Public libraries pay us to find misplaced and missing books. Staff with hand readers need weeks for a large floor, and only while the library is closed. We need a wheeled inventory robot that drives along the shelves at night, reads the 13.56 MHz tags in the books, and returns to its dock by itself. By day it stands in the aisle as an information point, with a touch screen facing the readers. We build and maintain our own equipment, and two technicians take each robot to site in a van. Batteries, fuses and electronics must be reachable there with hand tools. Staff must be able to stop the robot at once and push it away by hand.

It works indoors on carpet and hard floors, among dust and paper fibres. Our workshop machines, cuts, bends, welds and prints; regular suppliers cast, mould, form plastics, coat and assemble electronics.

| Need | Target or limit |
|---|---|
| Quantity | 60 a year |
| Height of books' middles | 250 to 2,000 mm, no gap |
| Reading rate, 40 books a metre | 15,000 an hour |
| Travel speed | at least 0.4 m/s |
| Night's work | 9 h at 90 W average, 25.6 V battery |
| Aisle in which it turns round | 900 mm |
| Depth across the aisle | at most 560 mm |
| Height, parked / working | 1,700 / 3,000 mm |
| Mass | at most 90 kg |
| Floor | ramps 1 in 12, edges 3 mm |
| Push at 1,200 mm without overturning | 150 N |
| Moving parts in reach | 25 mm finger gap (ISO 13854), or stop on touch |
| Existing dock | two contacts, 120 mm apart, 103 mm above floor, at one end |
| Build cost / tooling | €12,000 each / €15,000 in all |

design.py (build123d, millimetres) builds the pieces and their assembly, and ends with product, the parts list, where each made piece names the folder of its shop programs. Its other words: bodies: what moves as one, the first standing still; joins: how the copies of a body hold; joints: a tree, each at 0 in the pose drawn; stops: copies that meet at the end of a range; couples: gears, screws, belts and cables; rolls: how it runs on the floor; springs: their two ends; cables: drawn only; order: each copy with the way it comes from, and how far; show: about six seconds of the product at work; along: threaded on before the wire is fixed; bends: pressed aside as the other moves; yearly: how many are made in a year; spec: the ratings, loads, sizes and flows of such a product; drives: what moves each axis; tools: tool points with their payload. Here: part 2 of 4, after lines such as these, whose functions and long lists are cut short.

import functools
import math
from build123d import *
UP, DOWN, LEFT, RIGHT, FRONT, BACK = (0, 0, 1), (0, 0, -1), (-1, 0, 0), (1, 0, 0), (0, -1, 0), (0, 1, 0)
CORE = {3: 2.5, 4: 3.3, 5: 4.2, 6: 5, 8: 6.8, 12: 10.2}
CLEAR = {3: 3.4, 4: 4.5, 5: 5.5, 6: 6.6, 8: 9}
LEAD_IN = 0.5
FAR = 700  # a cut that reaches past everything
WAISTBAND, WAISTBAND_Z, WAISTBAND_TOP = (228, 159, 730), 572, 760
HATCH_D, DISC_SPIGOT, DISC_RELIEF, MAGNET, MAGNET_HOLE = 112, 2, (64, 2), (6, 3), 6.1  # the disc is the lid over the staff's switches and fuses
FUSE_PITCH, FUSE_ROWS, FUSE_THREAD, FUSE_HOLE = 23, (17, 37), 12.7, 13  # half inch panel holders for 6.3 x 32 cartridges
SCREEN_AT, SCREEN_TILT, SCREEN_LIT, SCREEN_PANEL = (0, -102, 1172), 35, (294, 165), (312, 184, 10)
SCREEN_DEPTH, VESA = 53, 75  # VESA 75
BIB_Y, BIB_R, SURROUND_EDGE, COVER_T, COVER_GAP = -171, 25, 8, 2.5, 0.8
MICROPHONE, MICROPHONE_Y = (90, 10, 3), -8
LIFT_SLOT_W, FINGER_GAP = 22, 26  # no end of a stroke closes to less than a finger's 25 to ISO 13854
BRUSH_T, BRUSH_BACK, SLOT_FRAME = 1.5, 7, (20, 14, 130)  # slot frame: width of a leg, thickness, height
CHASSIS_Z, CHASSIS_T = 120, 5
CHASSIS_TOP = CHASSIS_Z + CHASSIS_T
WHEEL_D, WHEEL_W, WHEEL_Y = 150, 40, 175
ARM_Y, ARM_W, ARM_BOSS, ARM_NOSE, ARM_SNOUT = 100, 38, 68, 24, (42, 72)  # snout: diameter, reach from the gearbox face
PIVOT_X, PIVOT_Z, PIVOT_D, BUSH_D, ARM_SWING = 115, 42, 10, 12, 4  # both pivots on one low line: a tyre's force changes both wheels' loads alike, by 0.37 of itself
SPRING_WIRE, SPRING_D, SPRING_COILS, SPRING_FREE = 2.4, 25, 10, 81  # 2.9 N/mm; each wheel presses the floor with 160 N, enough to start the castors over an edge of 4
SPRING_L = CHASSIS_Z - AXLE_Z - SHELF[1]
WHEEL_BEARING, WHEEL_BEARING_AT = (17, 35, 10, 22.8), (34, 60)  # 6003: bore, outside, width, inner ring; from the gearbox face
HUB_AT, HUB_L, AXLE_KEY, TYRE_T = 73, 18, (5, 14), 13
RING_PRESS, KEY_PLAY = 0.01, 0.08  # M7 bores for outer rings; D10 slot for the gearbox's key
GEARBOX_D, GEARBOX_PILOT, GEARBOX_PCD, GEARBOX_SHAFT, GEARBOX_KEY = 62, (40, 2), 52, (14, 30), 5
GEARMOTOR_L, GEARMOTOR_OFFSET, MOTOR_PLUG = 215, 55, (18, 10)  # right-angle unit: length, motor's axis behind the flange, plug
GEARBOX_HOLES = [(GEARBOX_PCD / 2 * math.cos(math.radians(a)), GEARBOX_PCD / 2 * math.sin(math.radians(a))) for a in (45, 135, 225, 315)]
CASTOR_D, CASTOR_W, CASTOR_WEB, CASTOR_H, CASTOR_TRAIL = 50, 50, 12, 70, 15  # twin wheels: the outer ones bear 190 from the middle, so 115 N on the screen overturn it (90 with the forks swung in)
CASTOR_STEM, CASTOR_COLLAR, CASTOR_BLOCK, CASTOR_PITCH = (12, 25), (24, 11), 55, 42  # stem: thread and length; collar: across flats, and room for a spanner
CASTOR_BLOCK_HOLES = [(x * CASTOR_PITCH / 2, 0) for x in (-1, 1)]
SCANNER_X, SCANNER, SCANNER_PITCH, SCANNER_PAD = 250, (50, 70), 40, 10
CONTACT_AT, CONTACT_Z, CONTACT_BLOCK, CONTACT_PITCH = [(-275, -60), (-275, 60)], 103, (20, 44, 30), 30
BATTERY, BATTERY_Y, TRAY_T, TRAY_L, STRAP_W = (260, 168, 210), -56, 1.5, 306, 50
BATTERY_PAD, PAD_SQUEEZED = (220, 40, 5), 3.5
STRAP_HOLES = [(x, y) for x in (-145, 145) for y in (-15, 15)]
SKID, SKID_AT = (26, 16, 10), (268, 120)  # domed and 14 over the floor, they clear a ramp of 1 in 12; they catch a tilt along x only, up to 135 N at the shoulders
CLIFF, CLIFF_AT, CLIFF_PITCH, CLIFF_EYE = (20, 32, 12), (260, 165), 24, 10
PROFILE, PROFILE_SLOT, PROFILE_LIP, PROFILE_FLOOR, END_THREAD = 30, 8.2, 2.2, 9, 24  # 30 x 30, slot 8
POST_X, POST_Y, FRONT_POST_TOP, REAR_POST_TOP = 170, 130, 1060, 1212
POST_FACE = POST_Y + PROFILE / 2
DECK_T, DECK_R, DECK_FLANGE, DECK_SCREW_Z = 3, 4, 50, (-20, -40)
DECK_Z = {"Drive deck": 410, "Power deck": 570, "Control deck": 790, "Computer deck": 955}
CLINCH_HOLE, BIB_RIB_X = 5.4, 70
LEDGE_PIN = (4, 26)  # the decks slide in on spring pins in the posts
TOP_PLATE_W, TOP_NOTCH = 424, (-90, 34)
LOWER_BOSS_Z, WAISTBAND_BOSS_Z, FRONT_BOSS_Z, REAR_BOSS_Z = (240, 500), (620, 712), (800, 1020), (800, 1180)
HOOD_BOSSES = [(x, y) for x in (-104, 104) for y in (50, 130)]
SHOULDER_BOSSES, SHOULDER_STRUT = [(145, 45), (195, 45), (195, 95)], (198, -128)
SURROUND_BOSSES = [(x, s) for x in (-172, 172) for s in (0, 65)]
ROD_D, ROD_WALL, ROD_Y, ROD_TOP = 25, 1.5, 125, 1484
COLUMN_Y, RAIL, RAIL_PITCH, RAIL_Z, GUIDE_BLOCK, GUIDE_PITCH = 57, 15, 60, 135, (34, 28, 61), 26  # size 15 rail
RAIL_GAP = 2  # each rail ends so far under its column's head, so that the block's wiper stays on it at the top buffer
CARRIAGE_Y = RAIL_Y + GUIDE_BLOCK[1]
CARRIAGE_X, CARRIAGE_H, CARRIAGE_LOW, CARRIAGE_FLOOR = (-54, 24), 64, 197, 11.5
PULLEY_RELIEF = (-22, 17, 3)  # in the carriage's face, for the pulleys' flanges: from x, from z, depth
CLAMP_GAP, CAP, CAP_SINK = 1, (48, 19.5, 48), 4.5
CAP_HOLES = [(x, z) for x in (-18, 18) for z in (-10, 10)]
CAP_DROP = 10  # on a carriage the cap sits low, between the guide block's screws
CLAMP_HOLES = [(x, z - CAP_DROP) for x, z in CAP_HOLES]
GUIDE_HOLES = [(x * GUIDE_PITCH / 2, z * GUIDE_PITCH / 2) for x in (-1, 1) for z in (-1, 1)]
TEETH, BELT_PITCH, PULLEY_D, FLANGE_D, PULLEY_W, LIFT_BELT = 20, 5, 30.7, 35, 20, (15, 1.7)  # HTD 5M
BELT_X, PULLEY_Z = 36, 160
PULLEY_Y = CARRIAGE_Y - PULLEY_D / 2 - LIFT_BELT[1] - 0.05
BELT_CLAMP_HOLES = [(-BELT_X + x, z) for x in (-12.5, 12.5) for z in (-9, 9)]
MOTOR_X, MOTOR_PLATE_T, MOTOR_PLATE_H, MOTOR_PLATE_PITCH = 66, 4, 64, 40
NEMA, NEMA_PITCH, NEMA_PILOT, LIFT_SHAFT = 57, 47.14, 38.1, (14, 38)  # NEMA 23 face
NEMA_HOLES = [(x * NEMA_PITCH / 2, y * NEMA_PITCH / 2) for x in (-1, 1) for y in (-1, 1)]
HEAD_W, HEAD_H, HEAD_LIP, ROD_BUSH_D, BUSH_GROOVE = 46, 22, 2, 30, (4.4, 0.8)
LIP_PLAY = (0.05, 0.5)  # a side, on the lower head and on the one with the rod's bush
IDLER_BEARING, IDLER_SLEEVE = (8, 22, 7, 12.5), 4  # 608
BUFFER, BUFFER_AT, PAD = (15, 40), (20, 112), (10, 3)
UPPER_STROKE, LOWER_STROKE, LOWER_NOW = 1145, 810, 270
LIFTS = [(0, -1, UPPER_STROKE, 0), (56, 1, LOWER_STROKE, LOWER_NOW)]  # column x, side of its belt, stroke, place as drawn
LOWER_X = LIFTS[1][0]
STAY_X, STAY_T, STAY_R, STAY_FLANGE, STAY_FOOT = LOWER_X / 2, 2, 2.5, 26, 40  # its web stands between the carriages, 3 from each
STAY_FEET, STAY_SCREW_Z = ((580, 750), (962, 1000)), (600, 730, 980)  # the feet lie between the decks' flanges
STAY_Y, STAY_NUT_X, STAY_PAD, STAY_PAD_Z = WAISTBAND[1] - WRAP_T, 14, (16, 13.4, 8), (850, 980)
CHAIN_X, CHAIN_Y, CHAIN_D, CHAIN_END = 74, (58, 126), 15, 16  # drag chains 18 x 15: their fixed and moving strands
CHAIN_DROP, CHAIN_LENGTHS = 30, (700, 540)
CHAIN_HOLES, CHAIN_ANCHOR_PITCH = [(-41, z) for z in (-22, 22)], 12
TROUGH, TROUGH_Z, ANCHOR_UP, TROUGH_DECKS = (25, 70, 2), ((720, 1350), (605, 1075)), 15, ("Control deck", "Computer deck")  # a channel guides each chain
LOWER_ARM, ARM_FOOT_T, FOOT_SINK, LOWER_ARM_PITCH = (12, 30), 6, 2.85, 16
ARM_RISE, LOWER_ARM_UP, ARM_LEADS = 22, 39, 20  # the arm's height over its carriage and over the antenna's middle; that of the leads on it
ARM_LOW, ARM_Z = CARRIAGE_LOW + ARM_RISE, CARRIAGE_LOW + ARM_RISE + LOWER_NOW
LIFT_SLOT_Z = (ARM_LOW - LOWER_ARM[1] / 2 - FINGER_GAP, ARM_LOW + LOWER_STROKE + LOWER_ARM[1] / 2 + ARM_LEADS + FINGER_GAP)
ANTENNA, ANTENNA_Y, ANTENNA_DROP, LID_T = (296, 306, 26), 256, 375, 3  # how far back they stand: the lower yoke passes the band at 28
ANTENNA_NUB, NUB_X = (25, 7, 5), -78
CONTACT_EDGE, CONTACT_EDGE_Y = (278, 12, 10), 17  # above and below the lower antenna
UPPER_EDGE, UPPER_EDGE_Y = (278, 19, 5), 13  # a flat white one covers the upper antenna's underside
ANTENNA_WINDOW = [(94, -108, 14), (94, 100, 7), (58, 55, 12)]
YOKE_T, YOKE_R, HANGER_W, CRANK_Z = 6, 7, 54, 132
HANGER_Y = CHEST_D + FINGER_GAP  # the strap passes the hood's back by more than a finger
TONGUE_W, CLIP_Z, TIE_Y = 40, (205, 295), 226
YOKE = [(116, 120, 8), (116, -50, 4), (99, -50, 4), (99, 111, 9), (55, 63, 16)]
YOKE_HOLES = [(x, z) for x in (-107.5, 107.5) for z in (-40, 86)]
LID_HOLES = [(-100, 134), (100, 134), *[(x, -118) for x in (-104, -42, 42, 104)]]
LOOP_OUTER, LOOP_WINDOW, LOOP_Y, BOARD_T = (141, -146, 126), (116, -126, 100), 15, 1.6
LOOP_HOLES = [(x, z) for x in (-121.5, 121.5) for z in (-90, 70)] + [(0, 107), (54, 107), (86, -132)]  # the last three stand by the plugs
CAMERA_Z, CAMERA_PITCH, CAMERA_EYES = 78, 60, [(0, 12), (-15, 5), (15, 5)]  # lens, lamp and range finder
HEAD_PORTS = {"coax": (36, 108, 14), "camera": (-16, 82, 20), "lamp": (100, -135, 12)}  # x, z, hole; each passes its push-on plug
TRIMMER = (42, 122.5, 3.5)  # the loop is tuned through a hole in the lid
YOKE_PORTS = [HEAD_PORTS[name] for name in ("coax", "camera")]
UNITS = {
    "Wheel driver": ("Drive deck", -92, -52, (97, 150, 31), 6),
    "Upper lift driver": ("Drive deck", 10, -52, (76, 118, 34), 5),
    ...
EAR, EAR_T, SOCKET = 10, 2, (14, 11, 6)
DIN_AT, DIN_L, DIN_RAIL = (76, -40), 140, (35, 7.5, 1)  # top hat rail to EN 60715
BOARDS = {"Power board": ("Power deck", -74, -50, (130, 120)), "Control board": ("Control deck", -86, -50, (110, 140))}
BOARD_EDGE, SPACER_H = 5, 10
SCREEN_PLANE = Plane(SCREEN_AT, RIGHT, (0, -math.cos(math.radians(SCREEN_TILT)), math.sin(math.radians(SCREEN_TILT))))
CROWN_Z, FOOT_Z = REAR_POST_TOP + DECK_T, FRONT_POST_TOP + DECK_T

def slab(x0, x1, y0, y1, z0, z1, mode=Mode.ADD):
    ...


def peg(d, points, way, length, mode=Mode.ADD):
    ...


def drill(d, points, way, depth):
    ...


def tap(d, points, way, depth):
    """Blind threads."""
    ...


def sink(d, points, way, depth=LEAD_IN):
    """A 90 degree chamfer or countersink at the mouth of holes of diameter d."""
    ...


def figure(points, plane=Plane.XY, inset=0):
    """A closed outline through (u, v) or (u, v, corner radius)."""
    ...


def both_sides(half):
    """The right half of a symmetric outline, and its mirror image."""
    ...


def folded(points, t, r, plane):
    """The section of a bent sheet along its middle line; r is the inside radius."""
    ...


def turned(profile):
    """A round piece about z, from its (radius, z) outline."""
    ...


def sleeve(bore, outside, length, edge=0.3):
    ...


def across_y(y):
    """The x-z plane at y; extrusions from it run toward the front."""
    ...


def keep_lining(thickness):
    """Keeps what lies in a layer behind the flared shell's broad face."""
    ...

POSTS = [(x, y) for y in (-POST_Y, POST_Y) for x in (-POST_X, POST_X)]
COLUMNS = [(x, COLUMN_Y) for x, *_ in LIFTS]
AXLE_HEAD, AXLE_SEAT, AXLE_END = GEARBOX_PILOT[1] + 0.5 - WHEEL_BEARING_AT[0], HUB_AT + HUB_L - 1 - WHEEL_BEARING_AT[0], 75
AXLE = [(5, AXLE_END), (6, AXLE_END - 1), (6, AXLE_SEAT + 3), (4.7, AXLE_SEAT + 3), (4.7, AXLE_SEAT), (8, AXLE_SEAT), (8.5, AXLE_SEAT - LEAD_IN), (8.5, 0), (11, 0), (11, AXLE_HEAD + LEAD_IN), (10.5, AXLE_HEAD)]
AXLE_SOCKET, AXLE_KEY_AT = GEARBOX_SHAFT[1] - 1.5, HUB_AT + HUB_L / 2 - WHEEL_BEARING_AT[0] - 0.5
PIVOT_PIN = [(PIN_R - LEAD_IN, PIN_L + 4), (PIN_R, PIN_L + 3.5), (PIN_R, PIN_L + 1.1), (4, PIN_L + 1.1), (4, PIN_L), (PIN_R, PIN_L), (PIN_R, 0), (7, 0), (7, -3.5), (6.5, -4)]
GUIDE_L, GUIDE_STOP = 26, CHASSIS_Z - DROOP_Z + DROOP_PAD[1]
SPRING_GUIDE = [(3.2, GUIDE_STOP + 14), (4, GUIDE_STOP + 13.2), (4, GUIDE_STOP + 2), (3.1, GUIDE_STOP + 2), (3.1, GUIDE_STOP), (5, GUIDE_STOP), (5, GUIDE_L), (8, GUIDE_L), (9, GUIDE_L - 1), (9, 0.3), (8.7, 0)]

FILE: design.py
CONTACT_HEAD, CONTACT_STUD, CONTACT_NUT, LUG_T = 11, 34, 5.2, 1.6
CONTACT = [(2.3, CONTACT_STUD), (3, CONTACT_STUD - 0.7), (3, 0), (10, 0), (10, 1 - CONTACT_HEAD), (9, -CONTACT_HEAD)]
BEARING_SPACER = sleeve(17.1, 22, WHEEL_BEARING_AT[1] - WHEEL_BEARING_AT[0] - WHEEL_BEARING[2])
HUB_SPACER = sleeve(17.1, 22, HUB_AT - WHEEL_BEARING_AT[1] - WHEEL_BEARING[2])
RETAINING_RING = sleeve(30, 34.9, WHEEL_BEARING_AT[0] - GEARBOX_PILOT[1] - 0.3)


def solid_of(skin):
    return turned([(0, skin[0][1]), *skin, (0, skin[-1][1])])


def make_axle():
    """The gearbox's keyed shaft enters its head; the wheel is keyed on the other end."""
    with BuildPart() as p:
        add(solid_of(AXLE))
        drill(GEARBOX_SHAFT[0], [(0, 0, AXLE_HEAD)], UP, AXLE_SOCKET)
        sink(GEARBOX_SHAFT[0], [(0, 0, AXLE_HEAD)], UP)
        with BuildSketch(Plane.YZ.offset(3)):
            with Locations((0, AXLE_HEAD)):
                SlotOverall(2 * AXLE_SOCKET - 2, GEARBOX_KEY + KEY_PLAY, rotation=90)
        extrude(amount=10, mode=Mode.SUBTRACT)
        with BuildSketch(Plane.YZ.offset(WHEEL_BEARING[0] / 2 - 3)):  # keyway to DIN 6885
            with Locations((0, AXLE_KEY_AT)):
                SlotOverall(AXLE_KEY[1], AXLE_KEY[0], rotation=90)
        extrude(amount=5, mode=Mode.SUBTRACT)
    return p.part


def make_pivot_pin():
    return solid_of(PIVOT_PIN)


def make_spring_guide():
    """Centres the spring, and carries the stop under the arm."""
    with BuildPart() as p:
        add(solid_of(SPRING_GUIDE))
        tap(6, [(0, 0, 0)], UP, 13)
        drill(4, [(-10, 0, GUIDE_L - 5)], RIGHT, 20)  # for a tommy bar
    return p.part


def make_bearing_spacer():
    return turned(BEARING_SPACER)


def make_hub_spacer():
    return turned(HUB_SPACER)


def make_retaining_ring():
    return turned(RETAINING_RING)


def make_suspension_spring():
    return turned(sleeve(SPRING_D - 2 * SPRING_WIRE, SPRING_D, SPRING_L, 0.2))


def make_castor_block():
    side = CASTOR_BLOCK
    with BuildPart() as p:
        slab(-side / 2, side / 2, -side / 2, side / 2, 0, CHASSIS_Z - CASTOR_H)
        tap(CASTOR_STEM[0], [(0, 0, 0)], UP, CASTOR_STEM[1] + 3)
        tap(6, [(x, y, CHASSIS_Z - CASTOR_H) for x, y in CASTOR_BLOCK_HOLES], DOWN, 13)
    return p.part


def make_scanner_pad():
    with BuildPart() as p:
        with BuildSketch():
            RectangleRounded(SCANNER[0], SCANNER[0], 5)
            Circle(12, mode=Mode.SUBTRACT)
            with GridLocations(1, SCANNER_PITCH, 1, 2):
                Circle(CLEAR[3] / 2, mode=Mode.SUBTRACT)
        extrude(amount=SCANNER_PAD)
    return p.part


def make_contact_block():
    w, l, h = CONTACT_BLOCK
    with BuildPart() as p:
        with BuildSketch():
            RectangleRounded(w, l, 3)
        extrude(amount=-h)
        drill(CLEAR[4], [(0, k * CONTACT_PITCH / 2, 0) for k in (-1, 1)], DOWN, h)
        drill(6.4, [(-w / 2, 0, CONTACT_Z - CHASSIS_Z)], RIGHT, w)
    return p.part


def make_charging_contact():
    return solid_of(CONTACT)


def make_battery_tray():
    y, z = BATTERY[1] / 2 + TRAY_T + TRAY_T / 2, TRAY_T / 2
    with BuildPart() as p:
        extrude(folded([(-y, 20), (-y, z), (y, z), (y, 20)], TRAY_T, TRAY_T, Plane.YZ), TRAY_L / 2, both=True)
        drill(CLEAR[5], [(x, y, 0) for x, y in STRAP_HOLES], UP, TRAY_T)
    return p.part


def make_battery_strap():
    x, z, top = BATTERY[0] / 2 + 0.5 + TRAY_T / 2, TRAY_T / 2, BATTERY[2] + PAD_SQUEEZED + TRAY_T / 2
    with BuildPart() as p:
        extrude(folded(both_sides([(TRAY_L / 2, z), (x, z), (x, top)]), TRAY_T, TRAY_T, Plane.XZ), STRAP_W / 2, both=True)
        drill(CLEAR[5], [(x, y, 0) for x, y in STRAP_HOLES], UP, TRAY_T)
    return p.part


# ======== Frame


def profile_outline():
    """A 30 x 30 aluminium profile with four T slots."""
    a, mouth, lip, floor = PROFILE / 2, PROFILE_SLOT / 2, PROFILE / 2 - PROFILE_LIP, PROFILE / 2 - PROFILE_FLOOR
    half = [(a - 1.2, a), (mouth, a), (mouth, lip), (8.2, lip), (8.2, 10), (4.2, floor)]
    side = [Vector(*p) for p in both_sides(half)]
    return [tuple(p.rotate(Axis.Z, 90 * k))[:2] for k in range(4) for p in side]


LEDGE_Z = [z - DECK_FLANGE - LEDGE_PIN[0] / 2 for z in DECK_Z.values()]


def profile_bar(top, pin_holes=()):
    length = top - CHASSIS_TOP
    with BuildPart() as p:
        extrude(figure(profile_outline()), length, dir=UP)
        drill(CORE[8], [(0, 0, 0)], UP, length)
        drill(8, [(0, 0, 0)], UP, END_THREAD)
        drill(8, [(0, 0, length)], DOWN, END_THREAD)
        for z in pin_holes:
            drill(LEDGE_PIN[0], [(PROFILE / 2, 0, z - CHASSIS_TOP)], LEFT, PROFILE)
    return p.part


def make_front_post():
    return profile_bar(FRONT_POST_TOP, LEDGE_Z)


def make_rear_post():
    return profile_bar(REAR_POST_TOP, LEDGE_Z)


def unit_holes(name):
    _, x, y, (w, l, _), _ = UNITS[name]
    return [(x + u * (w / 2 - 10), y + v * (l / 2 + EAR / 2)) for u in (-1, 1) for v in (-1, 1)]


def board_holes(name):
    w, l = BOARDS[name][3]
    return [(u * (w / 2 - BOARD_EDGE), v * (l / 2 - BOARD_EDGE)) for u in (-1, 1) for v in (-1, 1)]


DIN_HOLES = [(DIN_AT[0] + k * (DIN_L / 2 - 12), DIN_AT[1]) for k in (-1, 1)]
CLINCH_AT = {deck: [h for u in UNITS if UNITS[u][0] == deck for h in unit_holes(u)] + DIN_HOLES * (deck == "Power deck") for deck in DECK_Z}
TROUGH_X = [x + side * CHAIN_X for x, side, *_ in LIFTS]
TROUGH_SCREW_Z = [DECK_Z[on] + DECK_SCREW_Z[0] for on in TROUGH_DECKS]
ANCHOR_THREADS = [(k * CHAIN_ANCHOR_PITCH / 2, 0, 0) for k in (-1, 1)]


def deck(name):
    """A shelf between the four posts; its rear flange braces the lift columns."""
    x, t, bend = POST_X - PROFILE / 2 - DECK_T / 2, DECK_T / 2, DECK_R + DECK_T
    rear = COLUMN_Y - PROFILE / 2
    with BuildPart() as p:
        extrude(folded(both_sides([(x, -DECK_FLANGE), (x, -t)]), DECK_T, DECK_R, across_y(-POST_FACE)), POST_FACE + rear - 12, dir=BACK)
        for k in (-1, 1):
            slab(k * (x - t), k * (x + t), 0, POST_FACE, -DECK_FLANGE, -bend - 3)
        extrude(folded([(0, -t), (rear - t, -t), (rear - t, -32)], DECK_T, DECK_R, Plane.YZ), x - 14, both=True)
        drill(CLEAR[5], [(-FAR / 2, y, z) for y in (-POST_Y, POST_Y) for z in DECK_SCREW_Z], RIGHT, FAR)
        drill(CLEAR[5], [(u, rear, DECK_SCREW_Z[0]) for u, _ in COLUMNS], FRONT, DECK_T)
        if name in TROUGH_DECKS:
            drill(CLEAR[4], [(u, rear, DECK_SCREW_Z[0]) for u in TROUGH_X], FRONT, DECK_T)
        drill(CLINCH_HOLE, [(*h, 0) for h in CLINCH_AT[name]], DOWN, DECK_T)
        for board, (on, bx, by, _) in BOARDS.items():
            if on == name:
                drill(3, [(bx + u, by + v, 0) for u, v in board_holes(board)], DOWN, DECK_T)
    return p.part


def make_drive_deck():
    return deck("Drive deck")


def make_power_deck():
    return deck("Power deck")


def make_control_deck():
    return deck("Control deck")


def make_computer_deck():
    return deck("Computer deck")


def behind_screen(x, s):
    """A point on the back of the top plate's slope."""
    return SCREEN_PLANE.from_local_coords((x, s, -SCREEN_DEPTH - DECK_T))


VESA_HOLES = [(x * VESA / 2, s * VESA / 2) for x in (-1, 1) for s in (-1, 1)]
SHOULDER_FEET = [(x, y, CROWN_Z) for x, y in SHOULDER_BOSSES] + [(*SHOULDER_STRUT, FOOT_Z)]
COVER_FEET = [(x, y, CROWN_Z) for x, y in HOOD_BOSSES] + [(k * x, y, z) for k in (-1, 1) for x, y, z in SHOULDER_FEET]
BRACE_Z, SCREEN_PORT = REAR_POST_TOP - 20, (75, -45)


def make_top_plate():
    """Ties the posts together, and carries screen, shoulders and hood."""
    t, tilt, mid = DECK_T / 2, math.tan(math.radians(SCREEN_TILT)), SCREEN_PLANE.offset(-SCREEN_DEPTH - DECK_T / 2).origin
    foot, crown, rear = FRONT_POST_TOP + t, REAR_POST_TOP + t, COLUMN_Y - PROFILE / 2
    line = [(-POST_FACE, foot), (mid.Y + (foot - mid.Z) * tilt, foot), (mid.Y + (crown - mid.Z) * tilt, crown), (POST_FACE, crown)]
    with BuildPart() as p:
        extrude(folded(line, DECK_T, DECK_R, Plane.YZ), TOP_PLATE_W / 2, both=True)
        extrude(figure([(TOP_NOTCH[0], rear - 14, 4), (TOP_NOTCH[1], rear - 14, 4), (TOP_NOTCH[1], FAR), (TOP_NOTCH[0], FAR)], Plane.XY.offset(CROWN_Z)), DECK_T, dir=DOWN, mode=Mode.SUBTRACT)
        extrude(folded([(rear - 20, crown), (rear - t, crown), (rear - t, BRACE_Z - 12)], DECK_T, DECK_R, Plane.YZ), PROFILE / 2, both=True)
        drill(CLEAR[5], [(0, rear, BRACE_Z)], FRONT, DECK_T)
        drill(CLEAR[8], [(x, y, (FRONT_POST_TOP if y < 0 else REAR_POST_TOP)) for x, y in POSTS], UP, DECK_T)
        drill(CLEAR[4], COVER_FEET, DOWN, DECK_T)
        drill(CLEAR[4], [behind_screen(*h) for h in VESA_HOLES + SURROUND_BOSSES], SCREEN_PLANE.z_dir, DECK_T)
        drill(36, [behind_screen(*SCREEN_PORT)], SCREEN_PLANE.z_dir, DECK_T)
    return p.part


# ======== Lifts. Pieces are drawn for the upper lift, with the belt on the left; the lower takes them upside down.


def column_top(stroke):
    return CARRIAGE_LOW + stroke + CARRIAGE_H / 2 + PAD[1]


def rail_length(stroke):
    return (column_top(stroke) - RAIL_Z) // 10 * 10


def rail_foot(stroke):
    return column_top(stroke) - RAIL_GAP - rail_length(stroke)


def rail_holes(stroke):
    count = int(rail_length(stroke) - 30) // RAIL_PITCH + 1
    return [(rail_length(stroke) - (count - 1) * RAIL_PITCH) / 2 + k * RAIL_PITCH for k in range(count)]


def make_upper_column():
    return profile_bar(column_top(UPPER_STROKE))


def make_lower_column():
    return profile_bar(column_top(LOWER_STROKE))


NUT_STRIP, STRIP_NECK = (12, 4), (8, 2)
STRIP_SECTION = both_sides([(STRIP_NECK[0] / 2, STRIP_NECK[1]), (STRIP_NECK[0] / 2, 0), (NUT_STRIP[0] / 2, 0), (NUT_STRIP[0] / 2, -NUT_STRIP[1])])


def nut_strip(stroke):
    """Slot bar for slot 8: its neck centres the rail's screws on the column, all along."""
    with BuildPart() as p:
        extrude(figure(STRIP_SECTION), rail_length(stroke), dir=UP)
        drill(4, [(0, STRIP_NECK[1], z) for z in rail_holes(stroke)], FRONT, NUT_STRIP[1] + STRIP_NECK[1])
    return p.part


def make_upper_nut_strip():
    return nut_strip(UPPER_STROKE)


def make_lower_nut_strip():
    return nut_strip(LOWER_STROKE)


def trough(k):
    """The chain's fixed strand and its bend run in this channel."""
    (w, depth, t), (low, high) = TROUGH, TROUGH_Z[k]
    with BuildPart() as p:
        slab(-w / 2, w / 2, 0, depth, 0, high - low)
        slab(t - w / 2, w / 2 - t, t, depth, 0, high - low, Mode.SUBTRACT)
        drill(CLEAR[4], [(0, 0, z - low) for z in TROUGH_SCREW_Z] + [(x, 0, ANCHOR_UP) for x, *_ in ANCHOR_THREADS], BACK, t)
    return p.part


def make_upper_trough():
    return trough(0)


def make_lower_trough():
    return trough(1)


def make_slot_stay():
    """A channel from the upper column's front to the edge of the lift's slot: the waistband is screwed to it, and the chest rests on its pads."""
    t, face, low, high = STAY_T / 2, COLUMN_Y - PROFILE / 2, STAY_FEET[0][0], STAY_FEET[1][1]
    line = [(STAY_X - STAY_FOOT, face - t), (STAY_X, face - t), (STAY_X, STAY_Y - t), (STAY_X - STAY_FLANGE, STAY_Y - t)]
    notch = [(0, STAY_FEET[0][1]), (face + 8, STAY_FEET[0][1], 3), (face + 8, STAY_FEET[1][0], 3), (0, STAY_FEET[1][0])]
    with BuildPart() as p:
        extrude(folded(line, STAY_T, STAY_R, Plane.XY.offset(low)), high - low, dir=UP)
        extrude(figure(notch, Plane.YZ), FAR, both=True, mode=Mode.SUBTRACT)
        drill(CLEAR[5], [(0, face, z) for z in STAY_SCREW_Z], FRONT, STAY_T)
        drill(CLINCH_HOLE, [(STAY_NUT_X, STAY_Y, z) for z in WAISTBAND_BOSS_Z], FRONT, STAY_T)
    return p.part


def make_motor_bracket():  # slides in the column's slot to tension the belt
    t, face = MOTOR_PLATE_T / 2, PULLEY_Y - COLUMN_Y + PROFILE / 2
    with BuildPart() as p:
        extrude(folded([(PROFILE / 2, -t), (t - MOTOR_X, -t), (t - MOTOR_X, face + MOTOR_PLATE_H / 2)], MOTOR_PLATE_T, MOTOR_PLATE_T, Plane.XY), MOTOR_PLATE_H / 2, both=True)
        drill(CLEAR[5], [(0, 0, k * MOTOR_PLATE_PITCH / 2) for k in (-1, 1)], FRONT, MOTOR_PLATE_T)
        drill(NEMA_PILOT + 0.3, [(-MOTOR_X, face, 0)], RIGHT, MOTOR_PLATE_T)
        drill(CLEAR[5], [(-MOTOR_X, face + y, z) for y, z in NEMA_HOLES], RIGHT, MOTOR_PLATE_T)
    return p.part


def jaw_outline(x0, x1, h, y):
    return figure([(x0, -h / 2, 3), (x1, -h / 2, 3), (x1, h / 2, 3), (x0, h / 2, 3)], across_y(y))


def rod_jaw(x0, x1, depth, h):
    """One half of a split clamp on the rod, whose axis is z; it reaches from the split to y = -depth."""
    extrude(jaw_outline(x0, x1, h, -CLAMP_GAP / 2), depth - CLAMP_GAP / 2, dir=FRONT)
    drill(ROD_D, [(0, 0, -h / 2)], UP, h)


def pulley_relief(k):
    """Open to two sides, at the upper (k = 1) or lower corner of the carriage's face."""
    (x, z, _), out, end = PULLEY_RELIEF, CARRIAGE_X[0] - 10, CARRIAGE_H / 2 + 10
    return figure([(x, k * z, 7), (x, k * end), (out, k * end), (out, k * z)], across_y(CARRIAGE_Y - ROD_Y))


def make_carriage():
    depth = ROD_Y - CARRIAGE_Y
    with BuildPart() as p:
        rod_jaw(*CARRIAGE_X, depth, CARRIAGE_H)
        for k in (-1, 1):
            extrude(pulley_relief(k), PULLEY_RELIEF[2], dir=BACK, mode=Mode.SUBTRACT)
        through = GUIDE_HOLES + BELT_CLAMP_HOLES
        drill(CLEAR[4], [(x, 0, z) for x, z in through], FRONT, depth)
        drill(8, [(x, 0, z) for x, z in through], FRONT, depth - CARRIAGE_FLOOR)
        tap(4, [(x, -CLAMP_GAP / 2, z) for x, z in CLAMP_HOLES + CHAIN_HOLES], FRONT, 12)
    return p.part


def make_rod_cap():
    w, t, h = CAP
    with BuildPart() as p:
        rod_jaw(-w / 2, w / 2, t + CLAMP_GAP / 2, h)
        holes = [(x, -t - CLAMP_GAP / 2, z) for x, z in CAP_HOLES]
        drill(CLEAR[4], holes, BACK, t)
        drill(8, holes, BACK, CAP_SINK)
    return p.part


def make_mast_block():
    """On top of the rod; the hanger is screwed to its back."""
    depth = HANGER_Y - ROD_Y
    with BuildPart() as p:
        rod_jaw(-CAP[0] / 2, CAP[0] / 2, depth, CAP[2])
        tap(4, [(x, -CLAMP_GAP / 2, z) for x, z in CAP_HOLES], FRONT, 12)
        tap(4, [(x, -depth, z) for x, z in CAP_HOLES], BACK, 12)
    return p.part


CLAMP_Z = CARRIAGE_LOW - CAP_DROP
ROD_FOOT = CLAMP_Z - CAP[2] / 2


def make_rod():
    with BuildPart() as p:
        peg(ROD_D, [(0, 0, 0)], UP, ROD_TOP - ROD_FOOT)
        drill(ROD_D - 2 * ROD_WALL, [(0, 0, 0)], UP, ROD_TOP - ROD_FOOT)
    return p.part


def head_outline(rod):
    w, front, rear = HEAD_W / 2, -PROFILE / 2, ROD_Y - COLUMN_Y + (20 if rod else -8)
    return figure([(-w, front, 3), (w, front, 3), (w, rear, 12 if rod else 3), (-w, rear, 12 if rod else 3)], Plane.XY.offset(-HEAD_LIP))


def column_head(side, rod):
    """Caps a column between two lips, and carries the idler on one side. The upper one floats 0.5 in x and y: the raised rod centres its bush before the screw is tightened."""
    with BuildPart() as p:
        extrude(head_outline(rod), HEAD_H + HEAD_LIP, dir=UP)
        slab(-PROFILE / 2 - LIP_PLAY[rod], PROFILE / 2 + LIP_PLAY[rod], -FAR, FAR, -HEAD_LIP, 0, Mode.SUBTRACT)
        drill(CLEAR[8], [(0, 0, 0)], UP, HEAD_H)
        tap(8, [(side * HEAD_W / 2, PULLEY_Y - COLUMN_Y, HEAD_H / 2)], (-side, 0, 0), 20)
        if rod:
            drill(ROD_BUSH_D, [(0, ROD_Y - COLUMN_Y, -HEAD_LIP)], UP, FAR)  # H7
            sink(ROD_BUSH_D, [(0, ROD_Y - COLUMN_Y, HEAD_H)], DOWN)
            drill(4, [(HEAD_W / 2, ROD_Y - COLUMN_Y, HEAD_H / 2)], LEFT, HEAD_W / 2)
    return p.part


def make_upper_column_head():
    return column_head(-1, True)


def make_lower_column_head():
    return column_head(1, False)


BUSH_BORE, BUSH_R = ROD_D / 2 + 0.2, ROD_BUSH_D / 2 - 0.02
GROOVE_R, GROOVE_FROM, GROOVE_TO = BUSH_R - BUSH_GROOVE[1], (HEAD_H - BUSH_GROOVE[0]) / 2, (HEAD_H + BUSH_GROOVE[0]) / 2  # for its set screw
ROD_BUSH = [(BUSH_BORE + LEAD_IN, -3), (17, -3), (17, 0), (BUSH_R, 0), (BUSH_R, GROOVE_FROM), (GROOVE_R, GROOVE_FROM), (GROOVE_R, GROOVE_TO), (BUSH_R, GROOVE_TO),
            (BUSH_R, HEAD_H - 1.5), (BUSH_R - LEAD_IN, HEAD_H - 1), (BUSH_BORE + LEAD_IN, HEAD_H - 1), (BUSH_BORE, HEAD_H - 1.5), (BUSH_BORE, LEAD_IN - 3)]
IDLER_STEP, IDLER_ROW = HEAD_W / 2 - BELT_X + PULLEY_W / 2, IDLER_SLEEVE + IDLER_BEARING[2]  # spacers and bearings in turn, from the head outward
IDLER_SPACER = sleeve(8.2, 12, IDLER_SLEEVE)


def make_rod_bush():
    return turned(ROD_BUSH)


def make_idler_spacer():
    return turned(IDLER_SPACER)


LOWER_ARM_Y = ROD_Y - CLAMP_GAP / 2 + ARM_FOOT_T
LOWER_ARM_L = ANTENNA_Y - YOKE_T - LOWER_ARM_Y
LOWER_ARM_HOLES = [k * LOWER_ARM_PITCH / 2 for k in (-1, 1)]


def make_arm_foot():
    w, top, holes = CAP[0] / 2, ARM_RISE + LOWER_ARM[1] / 2 + 3, [(0, 0, ARM_RISE + z) for z in LOWER_ARM_HOLES]
    with BuildPart() as p:
        extrude(figure(both_sides([(w, CAP_DROP - CAP[2] / 2, 3), (w, top, 3)]), Plane.XZ), ARM_FOOT_T, dir=BACK)
        drill(CLEAR[4], [(x, 0, -z) for x, z in CLAMP_HOLES], BACK, ARM_FOOT_T)
        drill(CLEAR[5], holes, BACK, ARM_FOOT_T)
        sink(CLEAR[5], holes, BACK, FOOT_SINK)
    return p.part


def make_lower_arm():  # reaches through the slot in the back
    w, h = LOWER_ARM
    with BuildPart() as p:
        slab(-w / 2, w / 2, 0, LOWER_ARM_L, -h / 2, h / 2)
        tap(5, [(0, 0, z) for z in LOWER_ARM_HOLES], BACK, 13)
        tap(5, [(0, LOWER_ARM_L, z) for z in LOWER_ARM_HOLES], FRONT, 13)
    return p.part


# ======== Scanning heads


def yoke_holes():
    drill(CLEAR[4], [(x, 0, z) for x, z in YOKE_HOLES], FRONT, YOKE_T)
    for x, z, d in YOKE_PORTS:
        drill(d, [(x, 0, z)], FRONT, YOKE_T)


def make_hanger():
    """The black strap under the mast block, cranked back to an M-shaped yoke."""
    t, strap = YOKE_T / 2, HANGER_Y - ANTENNA_Y
    with BuildPart() as p:
        extrude(figure(both_sides(YOKE), Plane.XZ), YOKE_T, dir=FRONT)
        extrude(folded([(-t, YOKE[0][1] - 1), (-t, CRANK_Z), (strap + t, CRANK_Z), (strap + t, ANTENNA_DROP)], YOKE_T, YOKE_R, Plane.YZ), HANGER_W / 2, both=True)
        yoke_holes()
        drill(CLEAR[4], [(x, strap, ANTENNA_DROP - CAP[2] / 2 + z) for x, z in CAP_HOLES], BACK, YOKE_T)
    return p.part


def make_lower_yoke():  # a tongue reaches down to the arm: a closed ring of metal would short the antenna's field
    with BuildPart() as p:
        extrude(figure(both_sides(YOKE), Plane.XZ), YOKE_T, dir=FRONT)
        slab(LOWER_X - TONGUE_W / 2, LOWER_X + TONGUE_W / 2, -YOKE_T, 0, LOWER_ARM_UP - LOWER_ARM[1] / 2, YOKE[0][1])
        yoke_holes()
        drill(CLEAR[5], [(LOWER_X, 0, LOWER_ARM_UP + z) for z in LOWER_ARM_HOLES], FRONT, YOKE_T)
    return p.part


def antenna_outline(y, inset=0):
    with BuildSketch(across_y(y)) as s:
        RectangleRounded(ANTENNA[0] - 2 * inset, ANTENNA[1] - 2 * inset, 9 - inset)
        add(figure(both_sides(ANTENNA_WINDOW), inset=-inset), mode=Mode.SUBTRACT)
    return s.sketch


CAMERA_HOLES = [(k * CAMERA_PITCH / 2, CAMERA_Z) for k in (-1, 1)]


def make_antenna_case():
    floor = ANTENNA[2] - COVER_T
    with BuildPart() as p:
        extrude(antenna_outline(LID_T), ANTENNA[2] - LID_T, dir=BACK)
        fillet(p.faces().sort_by(Axis.Y)[-1].edges(), 3)
        with BuildSketch(across_y(LID_T)) as nub:
            with Locations((NUB_X, ANTENNA[1] / 2)):
                RectangleRounded(ANTENNA_NUB[0], 2 * ANTENNA_NUB[2], 3)
        extrude(nub.sketch, ANTENNA_NUB[1], dir=BACK)
        extrude(antenna_outline(LID_T, COVER_T), floor - LID_T, dir=BACK, mode=Mode.SUBTRACT)
        posts = [(x, LID_T, z) for x, z in YOKE_HOLES + LID_HOLES]
        peg(10, posts, BACK, floor - LID_T)
        drill(5, posts, BACK, 10)
        studs = [(x, LOOP_Y, z) for x, z in LOOP_HOLES + CAMERA_HOLES]
        peg(7, studs, BACK, floor - LOOP_Y)
        drill(2.3, studs, BACK, floor - LOOP_Y)
        for x, d in CAMERA_EYES:
            drill(d + 0.8, [(x, floor, CAMERA_Z)], BACK, COVER_T)
    return p.part

def make_antenna_lid():
    with BuildPart() as p:
        extrude(antenna_outline(0), LID_T, dir=BACK)
        drill(CLEAR[4], [(x, 0, z) for x, z in YOKE_HOLES + LID_HOLES], BACK, LID_T)
        for x, z, d in (*HEAD_PORTS.values(), TRIMMER):
            drill(d, [(x, 0, z)], BACK, LID_T)
    return p.part


def loop_corners(size):
    w, low, high = size
    return [(-w, low), (w, low), (w, high), (-w, high)]


def make_antenna_board():
    with BuildPart() as p:
        extrude(figure(loop_corners(LOOP_OUTER)), BOARD_T, dir=UP)
        extrude(figure([(*c, 3) for c in loop_corners(LOOP_WINDOW)]), BOARD_T, dir=UP, mode=Mode.SUBTRACT)
        drill(3.2, [(*h, 0) for h in LOOP_HOLES], UP, BOARD_T)
    return p.part


def bare_board(name):
    with BuildPart() as p:
        with BuildSketch():
            RectangleRounded(*BOARDS[name][3], 3)
            with Locations(*board_holes(name)):
                Circle(1.6, mode=Mode.SUBTRACT)
        extrude(amount=BOARD_T)
    return p.part


def make_power_board():
    return bare_board("Power board")


def make_control_board():
    return bare_board("Control board")


# ======== Bought parts, by their outer and mounting sizes; fans, scanners and buttons are each one solid

ORIGIN = [(0, 0, 0)]


def hexagon(across_flats, z0, z1, mode=Mode.ADD):
    with BuildSketch(Plane.XY.offset(z0)) as s:
        RegularPolygon(across_flats / 2, 6, major_radius=False)
    extrude(s.sketch, z1 - z0, mode=mode)


def hexagon_bolt(d, length):
    with BuildPart() as p:
        add(solid_of([(d / 2, 0), (d / 2, 0.12 * d - length), (0.38 * d, -length)]))
        hexagon({4: 7, 5: 8}[d], 0, 0.7 * d)
    return p.part


@functools.cache
def screw(standard, d, length):
    r, tip = d / 2, min(0.12 * d, 0.6)
    if standard == "ISO4017":
        return hexagon_bolt(d, length)
    if standard == "ISO4762":
        head, key = {3: 2.75, 4: 3.5, 5: 4.25, 6: 5, 8: 6.5}[d], {3: 2.5, 4: 3, 5: 4, 6: 5, 8: 6}[d]
        top, skin = d, [(head - 0.1 * d, d), (head, 0.9 * d), (head, 0), (r, 0)]
    elif standard == "ISO7380":
        head, key = {3: 2.85, 4: 3.8, 5: 4.75, 8: 7}[d], {3: 2, 4: 2.5, 5: 3, 8: 5}[d]
        top, skin = 0.55 * d, [(0.42 * d, 0.55 * d), (0.9 * head, 0.22 * d), (head, 0.08 * d), (head, 0), (r, 0)]
    elif standard == "ISO10642":
        top, key, skin = 0, {5: 3, 6: 4}[d], [(1.12 * d, 0), (r, -0.62 * d)]
    elif standard == "TAPPING":
        top, key, skin, tip = 2.4, 2, [(1.8, 2.4), (2.75, 1.4), (2.75, 0), (r, 0)], 0.4 * d
    else:
        top, key, skin = 0, 2, [(r, 0)]
    with BuildPart() as p:
        add(solid_of([*skin, (r, tip - length), (r - tip, -length)]))
        hexagon(key, top - 0.42 * d, top, Mode.SUBTRACT)
    return p.part


def ring(bore, outside, length):
    return turned([(bore / 2, 0), (outside / 2, 0), (outside / 2, length), (bore / 2, length)])


def nut(d, across_flats, h, collar=0):
    with BuildPart() as p:
        hexagon(across_flats, 0, h)
        if collar:
            peg(0.9 * across_flats, ORIGIN, UP, h + collar)
        drill(d, ORIGIN, UP, h + collar)
    return p.part


def clinch_nut():
    return turned([(2, 2), (3.95, 2), (3.95, 0), (CLINCH_HOLE / 2, 0), (CLINCH_HOLE / 2, -0.9), (2, -0.9)])


def magnet():
    return solid_of([(MAGNET[0] / 2, MAGNET[1]), (MAGNET[0] / 2, 0)])


def inner_ring(size):
    return ring(size[0], size[3], size[2])


def outer_ring(size):
    return ring(size[3] + 0.5, size[1], size[2])


def e_clip():
    with BuildPart() as p:
        add(ring(8, 16, 1))
        slab(0, 9, -3.4, 3.4, 0, 1, Mode.SUBTRACT)
    return p.part


def slot_nut(d):
    """Stands on the profile's face, with its slot along x. A spring ball on the slot's floor keeps it where it is set."""
    with BuildPart() as p:
        extrude(figure(both_sides([(3.9, -0.4), (3.9, -PROFILE_LIP), (7.5, -PROFILE_LIP), (7.5, -4.8), (5, -7.3)]), Plane.YZ), 6, both=True)
        peg(2.5, [(4.4, 0, -7)], DOWN, PROFILE_FLOOR - 7)
        drill(d, ORIGIN, DOWN, PROFILE_FLOOR)
    return p.part


def spring_pin():
    d, length = LEDGE_PIN
    with BuildPart() as p:
        add(turned(sleeve(d - 1.6, d + 0.04, length)))
        slab(0, d, -0.3, 0.3, 0, length, Mode.SUBTRACT)
    return p.part


SHAFT_COLLAR = (3, -6, -12)


def keyed_shaft(d, length, key, key_from, key_to):
    r, (collar, near, far) = d / 2 - 0.01, SHAFT_COLLAR
    with BuildPart() as p:
        add(solid_of([(d / 2 - LEAD_IN, length), (r, length - LEAD_IN), (r, near), (r + collar, near), (r + collar, far)]))
        slab(0, d / 2 + 0.38 * key, -key / 2 + 0.02, key / 2 - 0.02, key_from, key_to)
    return p.part


def shaft_seat(d):
    collar, near, far = SHAFT_COLLAR
    drill(d + 0.1, [(0, 0, far)], UP, 20)
    drill(d + 2 * collar + 0.1, [(0, 0, far - 0.05)], UP, near - far + 0.1)


GEARMOTOR_END = GEARMOTOR_L - GEARBOX_D / 2


def wheel_gearmotor():
    """The bevel head behind the flange; then along x planetary stage, motor, brake and encoder, with an angled plug."""
    r, end, z = GEARBOX_D / 2, GEARMOTOR_END, -GEARMOTOR_OFFSET
    with BuildPart() as p:
        with BuildSketch():
            RectangleRounded(GEARBOX_D, GEARBOX_D, 6)
        extrude(amount=z - r)
        peg(GEARBOX_PILOT[0] - 0.04, ORIGIN, UP, GEARBOX_PILOT[1])
        for d, reach in ((60, 74), (57, 136), (54, 164), (44, end)):
            peg(d, [(0, 0, z)], RIGHT, reach)
        slab(end, end + MOTOR_PLUG[0], -8, 8, z - MOTOR_PLUG[1], z + MOTOR_PLUG[1])
        shaft_seat(GEARBOX_SHAFT[0])
        drill(5, [(x, y, 0) for x, y in GEARBOX_HOLES], DOWN, 10)
    return p.part


TYRE_AT = WHEEL_Y - WHEEL_W / 2 - ARM_Y


def tyre():
    r = WHEEL_D / 2
    return turned([(r - TYRE_T, 0), (r, 0, 7), (r, WHEEL_W, 7), (r - TYRE_T, WHEEL_W)])


def wheel():
    """A dished aluminium hub; z = 0 is its inner face."""
    r, near = WHEEL_D / 2 - TYRE_T, TYRE_AT - HUB_AT
    with BuildPart() as p:
        add(turned([(8.52, 0), (56, 0, 6), (56, near), (r, near), (r, near + WHEEL_W), (56, near + WHEEL_W), (56, 7, 4), (17, 7, 3), (17, HUB_L), (8.52, HUB_L)]))
        slab(0, 10.8, -AXLE_KEY[0] / 2, AXLE_KEY[0] / 2, 0, HUB_L, Mode.SUBTRACT)
        drill(16, [(36 * math.cos(k * math.pi / 3), 36 * math.sin(k * math.pi / 3), 0) for k in range(6)], UP, 7)
    return p.part


def axle_key():
    with BuildPart() as p:
        with BuildSketch(Plane.YZ.offset(WHEEL_BEARING[0] / 2 - 3)):
            with Locations((0, AXLE_KEY_AT)):
                SlotOverall(AXLE_KEY[1] - 0.05, AXLE_KEY[0] - 0.02, rotation=90)
        extrude(amount=AXLE_KEY[0])
    return p.part


def pivot_bush():
    return turned([(5.02, -1), (9, -1), (9, 0), (BUSH_D / 2 + 0.02, 0), (BUSH_D / 2 + 0.02, 12), (5.02, 12)])


CASTOR_AXLE = (CASTOR_TRAIL, 0, CASTOR_D / 2 - CASTOR_H)


def castor_stem():
    (d, length), (flats, collar) = CASTOR_STEM, CASTOR_COLLAR
    with BuildPart() as p:
        add(solid_of([(d / 2 - 1, length), (d / 2, length - 1), (d / 2, 0)]))
        hexagon(flats, -collar, 0)
        drill(12.1, [(0, 0, -4)], DOWN, collar)
    return p.part


def castor_fork():
    x, _, z = CASTOR_AXLE
    with BuildPart() as p:
        peg(40, [(0, 0, -CASTOR_COLLAR[1] - 0.05)], DOWN, 6)
        peg(12, [(0, 0, -4.1)], DOWN, 10)
        extrude(figure([(-16, -16), (18, -16), (x + 12, z + 4, 6), (x + 9, z - 10, 5), (x - 12, z - 10, 6)], Plane.XZ), CASTOR_WEB / 2, both=True)
        drill(8.1, [(x, -CASTOR_WEB / 2, z)], BACK, CASTOR_WEB)
    return p.part


def castor_wheel():
    r, w, web = CASTOR_D / 2, CASTOR_W / 2, CASTOR_WEB / 2
    half = [(4, web + 0.1), (8, web + 0.1), (8, web + 1), (r, web + 1, 3), (r, w, 3), (17, w), (16, w - 2)]
    return solid_of(half[::-1] + [(u, -v, *corner) for u, v, *corner in half])


SKID_STUD = 17


def skid():
    d, h, dome = SKID
    return solid_of([(3.4, SKID_STUD), (4, SKID_STUD - 0.6), (4, 0), (d / 2, 0), (d / 2, -h, dome)])


def cliff_sensor():
    """Lies on the kick plate, and looks down through it."""
    w, l, h = CLIFF
    with BuildPart() as p:
        slab(-w / 2, w / 2, -l / 2, l / 2, 0, 4)
        slab(-w / 2, w / 2, -8, 8, 0, h)
        peg(CLIFF_EYE - 1, ORIGIN, DOWN, CHASSIS_T - 1)
        drill(CLEAR[3], [(0, k * CLIFF_PITCH / 2, 0) for k in (-1, 1)], UP, 4)
    return p.part


def laser_scanner():
    w, h = SCANNER
    with BuildPart() as p:
        with BuildSketch():
            RectangleRounded(w, w, 5)
        extrude(amount=h / 2)
        add(solid_of([(18, h), (21, h - 3), (23, h - 14), (23, h / 2)]))
        drill(3, [(0, k * SCANNER_PITCH / 2, 0) for k in (-1, 1)], UP, 7)
    return p.part


BATTERY_POLES, POLE_TOP, FUSE_REACH = [(-112, -52), (-112, 52)], BATTERY[2] + 14, 38  # minus, plus
BATTERY_SOCKET = (105, -52, BATTERY[2] + SOCKET[2])


def battery():
    w, d, h = BATTERY
    with BuildPart() as p:
        with BuildSketch():
            RectangleRounded(w, d, 10)
        extrude(amount=h)
        for z in (h - 30, 30):
            with BuildSketch(Plane.XY.offset(z)):
                Rectangle(w + 2, d + 2)
                RectangleRounded(w - 3, d - 3, 9, mode=Mode.SUBTRACT)
            extrude(amount=2, mode=Mode.SUBTRACT)
        peg(20, [(x, y, h) for x, y in BATTERY_POLES], UP, POLE_TOP - h)
        drill(6, [(x, y, POLE_TOP) for x, y in BATTERY_POLES], DOWN, 10)
        peg(SOCKET[0], [BATTERY_SOCKET], DOWN, SOCKET[2])
    return p.part


def battery_fuse():
    """Its tongue is screwed to the plus pole, and its covered holder hangs beside the battery."""
    with BuildPart() as p:
        slab(-FUSE_REACH, 8, -8, 8, 0, LUG_T)
        slab(-FUSE_REACH, 18 - FUSE_REACH, -11, 11, -24, 4)
        drill(6.4, ORIGIN, UP, LUG_T)
    return p.part


def battery_pad():
    w, d, t = BATTERY_PAD
    with BuildPart() as p:
        slab(-w / 2, w / 2, -d / 2, d / 2, -t, 0)
    return p.part


def rail_section(grow):
    w = RAIL / 2
    return figure(both_sides([(w, 0), (w, 5), (w - 2, 7), (w - 2, 9), (w, 11), (w, RAIL - 1), (w - 1, RAIL)]), inset=-grow)


RAIL_SEAT = 9.7


def rail(stroke):
    with BuildPart() as p:
        extrude(rail_section(0), rail_length(stroke), dir=UP)
        drill(CLEAR[4], [(0, 0, z) for z in rail_holes(stroke)], BACK, RAIL)
        drill(7.5, [(0, RAIL_SEAT, z) for z in rail_holes(stroke)], BACK, RAIL)
    return p.part


def guide_block():
    w, h, length = GUIDE_BLOCK
    with BuildPart() as p:
        slab(-w / 2, w / 2, 4.3, h, -20, 20)
        slab(-w / 2 + 0.5, w / 2 - 0.5, 4.3, h - 1, -length / 2, length / 2)  # end caps and wipers
        extrude(rail_section(0.05), length, both=True, mode=Mode.SUBTRACT)
        drill(4, [(x, h, z) for x, z in GUIDE_HOLES], FRONT, 5)
    return p.part


LIFT_MOTOR_L = 148


def lift_gearmotor():
    """Gearbox, stepper, brake and encoder, from the flange backward."""
    with BuildPart() as p:
        add(solid_of([(NEMA_PILOT / 2, 1.6), (NEMA_PILOT / 2, 0), (27, 0), (27, -128), (22, -128), (22, -LIFT_MOTOR_L)]))
        for z0, z1 in ((0, -10), (-36, -98)):
            with BuildSketch(Plane.XY.offset(z0)):
                RectangleRounded(NEMA, NEMA, 4)
            extrude(amount=z1 - z0)
        shaft_seat(LIFT_SHAFT[0])
        drill(5, [(x, y, 0) for x, y in NEMA_HOLES], DOWN, 10)
        slab(-9, 9, -NEMA / 2 - 8, 0, -96, -78)
    return p.part


PULLEY_HUB, PULLEY_AT = 10, MOTOR_X - BELT_X - PULLEY_W / 2


def toothed(inside):
    """A flanged wheel for the belt; inside: its outline from the far face through the bore to the near one."""
    r, flange = PULLEY_D / 2, FLANGE_D / 2
    with BuildPart() as p:
        add(turned([(flange, 0), (flange, 1.5), (r, 1.5), (r, PULLEY_W - 1.5), (flange, PULLEY_W - 1.5), (flange, PULLEY_W), *inside]))
        with BuildSketch(Plane.XY.offset(1.5)):
            with PolarLocations(r - 0.6, TEETH):
                Circle(1.55)
        extrude(amount=PULLEY_W - 3, mode=Mode.SUBTRACT)
    return p.part


def idler():
    """A rib between its two bearings locates it both ways."""
    seat, near, far = (IDLER_BEARING[1] - RING_PRESS) / 2, (PULLEY_W - IDLER_SLEEVE) / 2, (PULLEY_W + IDLER_SLEEVE) / 2
    return toothed([(seat + LEAD_IN, PULLEY_W), (seat, PULLEY_W - LEAD_IN), (seat, far), (9.5, far), (9.5, near), (seat, near), (seat, LEAD_IN), (seat + LEAD_IN, 0)])


def pulley():
    bore = LIFT_SHAFT[0] / 2 + 0.01
    with BuildPart() as p:
        add(toothed([(bore, PULLEY_W), (bore, -PULLEY_HUB), (13, -PULLEY_HUB), (13, 0)]))
        slab(0, bore + 2.3, -2.5, 2.5, -PULLEY_HUB, PULLEY_W, Mode.SUBTRACT)
        drill(4, [(0, 13, -PULLEY_HUB / 2)], FRONT, 8)
    return p.part


def lift_belt(stroke):
    """Drawn by its back; the teeth lie in the pulley's grooves."""
    span = column_top(stroke) + HEAD_H / 2 - PULLEY_Z
    with BuildPart() as p:
        with BuildSketch(Plane.YZ):
            with Locations((0, span / 2)):
                SlotCenterToCenter(span, PULLEY_D + 2 * LIFT_BELT[1], rotation=90)
                SlotCenterToCenter(span, PULLEY_D + 0.02, rotation=90, mode=Mode.SUBTRACT)
        extrude(amount=LIFT_BELT[0] / 2, both=True)
    return p.part


def belt_clamp():
    w, t = LIFT_BELT[0] / 2 + 0.25, LIFT_BELT[1] + 0.1
    with BuildPart() as p:
        slab(-BELT_X - 17, -BELT_X + 17, -8, 0, -15, 15)
        slab(-BELT_X - w, -BELT_X + w, -t, 0, -15, 15, Mode.SUBTRACT)
        drill(3.1, [(-BELT_X - w, -t - 0.6, (k - 2.5) * BELT_PITCH) for k in range(6)], RIGHT, 2 * w)
        drill(4, [(x, 0, z) for x, z in BELT_CLAMP_HOLES], FRONT, 8)
    return p.part


def chain_bracket():
    """The moving end of a drag chain, on the carriage's back."""
    low, high = -CHAIN_DROP - CHAIN_END / 2, CHAIN_END / 2 - CHAIN_DROP
    with BuildPart() as p:
        slab(-CHAIN_X + 12, -34, 0, 2, low, 28)
        slab(-CHAIN_X, -34, 0, 2, low, high)
        slab(-CHAIN_X - 9, -CHAIN_X + 9, -6, 17, low, high)
        drill(CLEAR[4], [(x, 0, z) for x, z in CHAIN_HOLES], BACK, 2)
    return p.part


def chain_anchor():
    with BuildPart() as p:
        slab(-10, 10, 0, 23, -CHAIN_END / 2, CHAIN_END / 2)
        drill(4, ANCHOR_THREADS, BACK, 11)
    return p.part


def ring_terminal():
    with BuildPart() as p:
        add(ring(6.4, 12, LUG_T))
        slab(5, 10, -2, 2, 0, LUG_T)
        peg(5, [(8, 0, 2.6)], RIGHT, 9)
    return p.part


def limit_switch():
    """On the side of a column; its nose senses the steel guide block."""
    with BuildPart() as p:
        slab(0, 8, -10, 13, -8, 8)
        slab(4, 12, 13, 38, -6, 6)
        drill(CLEAR[4], ORIGIN, RIGHT, 8)
    return p.part


def buffer():
    with BuildPart() as p:
        add(solid_of([(BUFFER[0] / 2 - 2, BUFFER[1]), (BUFFER[0] / 2, BUFFER[1] - 2), (BUFFER[0] / 2, 0), (2.5, 0), (2.5, -CHASSIS_T)]))
    return p.part


def rubber_pad():
    return solid_of([(PAD[0] / 2, 0), (PAD[0] / 2, -PAD[1])])


def stay_pad():
    foot, top, h = STAY_PAD
    return solid_of([(foot / 2, 0), (top / 2, -h)])


def grommet(hole, grip):
    r = hole / 2
    return turned([(r - 2, -2), (r + 2, -2, 1), (r + 2, 0), (r, 0), (r, grip), (r + 0.7, grip), (r - 0.5, grip + 1.5), (r - 2, grip + 1.5)])


def cable_clip():
    with BuildPart() as p:
        slab(-12, 12, 0, 1, -8, 8)
        slab(-9, 9, 0, 7.5, -5, 5)
        slab(-7, 7, 1, 6, -5, 5, Mode.SUBTRACT)
    return p.part


def cable_tie():
    """Round the lower arm and the leads on it."""
    w, h = LOWER_ARM[0] / 2, LOWER_ARM[1] / 2
    inside = both_sides([(w, -h), (w, h), (w + 1.3, h + 8), (w + 1.3, h + 18)])
    with BuildPart() as p:
        extrude(figure(inside, Plane.XZ, -1.2), 2, both=True)
        extrude(figure(inside, Plane.XZ), 2, both=True, mode=Mode.SUBTRACT)
    return p.part


def contact_edge():
    w, d, h = CONTACT_EDGE
    with BuildPart() as p:
        extrude(figure(both_sides([(d / 2, 0), (d / 2, h, d / 2 - 1)]), Plane.YZ), w / 2, both=True)
    return p.part


def upper_contact_edge():
    w, d, h = UPPER_EDGE
    with BuildPart() as p:
        extrude(figure(both_sides([(d / 2, 0), (d / 2, -h, 3)]), Plane.YZ), w / 2, both=True)
    return p.part


def brush(length):
    """A row of bristles as one leaf, from the middle of the slot to its back beside it"""
    with BuildPart() as p:
        slab(0.2, LIFT_SLOT_W / 2 + BRUSH_BACK, -BRUSH_T, 0, -length / 2, length / 2)
    return p.part


def flare_brush(side):
    """Follows the flared shell, and parts round the arm and its leads."""
    back_edge, parted, low, high = LIFT_SLOT_W / 2 + BRUSH_BACK, LOWER_ARM[0] / 2 + 2, ARM_Z - LOWER_ARM[1] / 2, ARM_Z + LOWER_ARM[1] / 2 + ARM_LEADS
    outline = [(0.2, LIFT_SLOT_Z[0]), (0.2, low - 12), (parted, low), (parted, high), (0.2, high + 8), (0.2, WAISTBAND_Z), (back_edge, WAISTBAND_Z), (back_edge, LIFT_SLOT_Z[0])]
    with BuildPart() as p:
        extrude(figure([(-LOWER_X - side * x, z) for x, z in outline], Plane.XZ), FAR, dir=FRONT)
        keep_lining(BRUSH_T)
    return p.part


def microphone():
    w, d, h = MICROPHONE
    with BuildPart() as p:
        with BuildSketch():
            SlotOverall(w, d)
        extrude(amount=h)
        peg(d - 1, ORIGIN, UP, 2 * h)
    return p.part


def rod_end_bush():
    """Two soft ribs grip the tube's bore, 0.4 a side."""
    r, bore = ROD_D / 2 - ROD_WALL, 9
    ribs = [point for z in (-2, -6) for point in ((r - 0.3, z), (r + 0.4, z), (r - 0.3, z - 3))]
    return turned([(bore, 1.5, 1), (ROD_D / 2 - 0.2, 1.5), (ROD_D / 2 - 0.2, 0), (r - 0.3, 0), *ribs, (r - 1, -10), (bore, -10)])


def camera():
    with BuildPart() as p:
        slab(-CAMERA_PITCH / 2 - 5, CAMERA_PITCH / 2 + 5, -BOARD_T, 0, -13, 13)
        slab(-22, 22, 0, 6, -11, 11)
        for x, d in CAMERA_EYES:
            peg(d, [(x, 0, 0)], BACK, ANTENNA[2] - LOOP_Y)
        with Locations((HEAD_PORTS["camera"][0], -3.5, HEAD_PORTS["camera"][1] - CAMERA_Z)):
            Box(10, 7, 6)
        drill(3.2, [(x, 0, 0) for x, _ in CAMERA_HOLES], FRONT, BOARD_T)
    return p.part


def screen():
    w, h, t = SCREEN_PANEL
    with BuildPart() as p:
        with BuildSketch():
            RectangleRounded(w, h, 8)
        extrude(amount=-t)
        slab(-105, 105, -66, 56, -t, -SCREEN_DEPTH)
        drill(4, [(x, s, -SCREEN_DEPTH) for x, s in VESA_HOLES], UP, 9)
    return p.part


FITTING_BODY = [(11, 0), (11, -14), (10, -14), (10, -42)]


def stop_button():
    return solid_of([(6, 22), (13, 20, 4), (15, 13), (9, 12), (9, 5), (14, 4), (14, 0), *FITTING_BODY])


def main_switch():
    with BuildPart() as p:
        add(solid_of([(16, 6), (18, 4), (18, 0), *FITTING_BODY]))
        slab(-4, 4, -15, 15, 6, 20)
    return p.part


SWITCH_BLOCK = (48, 44)


def switch_block():
    """The main switch's contacts; they clip on behind the panel."""
    (w, depth), end = SWITCH_BLOCK, FITTING_BODY[-1][1]
    with BuildPart() as p:
        slab(-w / 2, w / 2, -w / 2, w / 2, FITTING_BODY[1][1], FITTING_BODY[1][1] - depth)
        drill(2 * FITTING_BODY[-1][0], [(0, 0, end)], UP, -end)
    return p.part


def reset_button():
    return solid_of([(10, 9, 1), (10, 7), (14, 7, 1), (14, 0), *FITTING_BODY])


def key_switch():
    with BuildPart() as p:
        add(solid_of([(9, 12), (9, 7), (14, 7, 1), (14, 0), *FITTING_BODY]))
        slab(-1, 1, -4, 4, 4, 12, Mode.SUBTRACT)
    return p.part


def lift_release_switch():
    with BuildPart() as p:
        add(solid_of([(14, 6, 1), (14, 0), *FITTING_BODY]))
        slab(-2.5, 2.5, -10, 10, 6, 14)
    return p.part


FUSE_NECK, FUSE_NUT = 11, (FUSE_THREAD, 16, 3)


def fuse_holder():
    """Its slotted cap brings the cartridge out to the front."""
    with BuildPart() as p:
        add(solid_of([(7.5, 14, 1), (7.5, 3), (9, 3), (9, 0), (FUSE_THREAD / 2, 0), (FUSE_THREAD / 2, -FUSE_NECK), (5.5, -FUSE_NECK), (5.5, FITTING_BODY[-1][1])]))
        slab(-0.75, 0.75, -8, 8, 12, 14, Mode.SUBTRACT)
    return p.part


def sonar():
    return solid_of([(9, 1), (9, 2), (13, 2, 1), (13, 0), *FITTING_BODY])


def battery_meter():
    with BuildPart() as p:
        with BuildSketch():
            RectangleRounded(44, 30, 2)
        extrude(amount=4)
        slab(-18, 18, -11, 11, 3.4, 4, Mode.SUBTRACT)
        add(solid_of(FITTING_BODY))
    return p.part
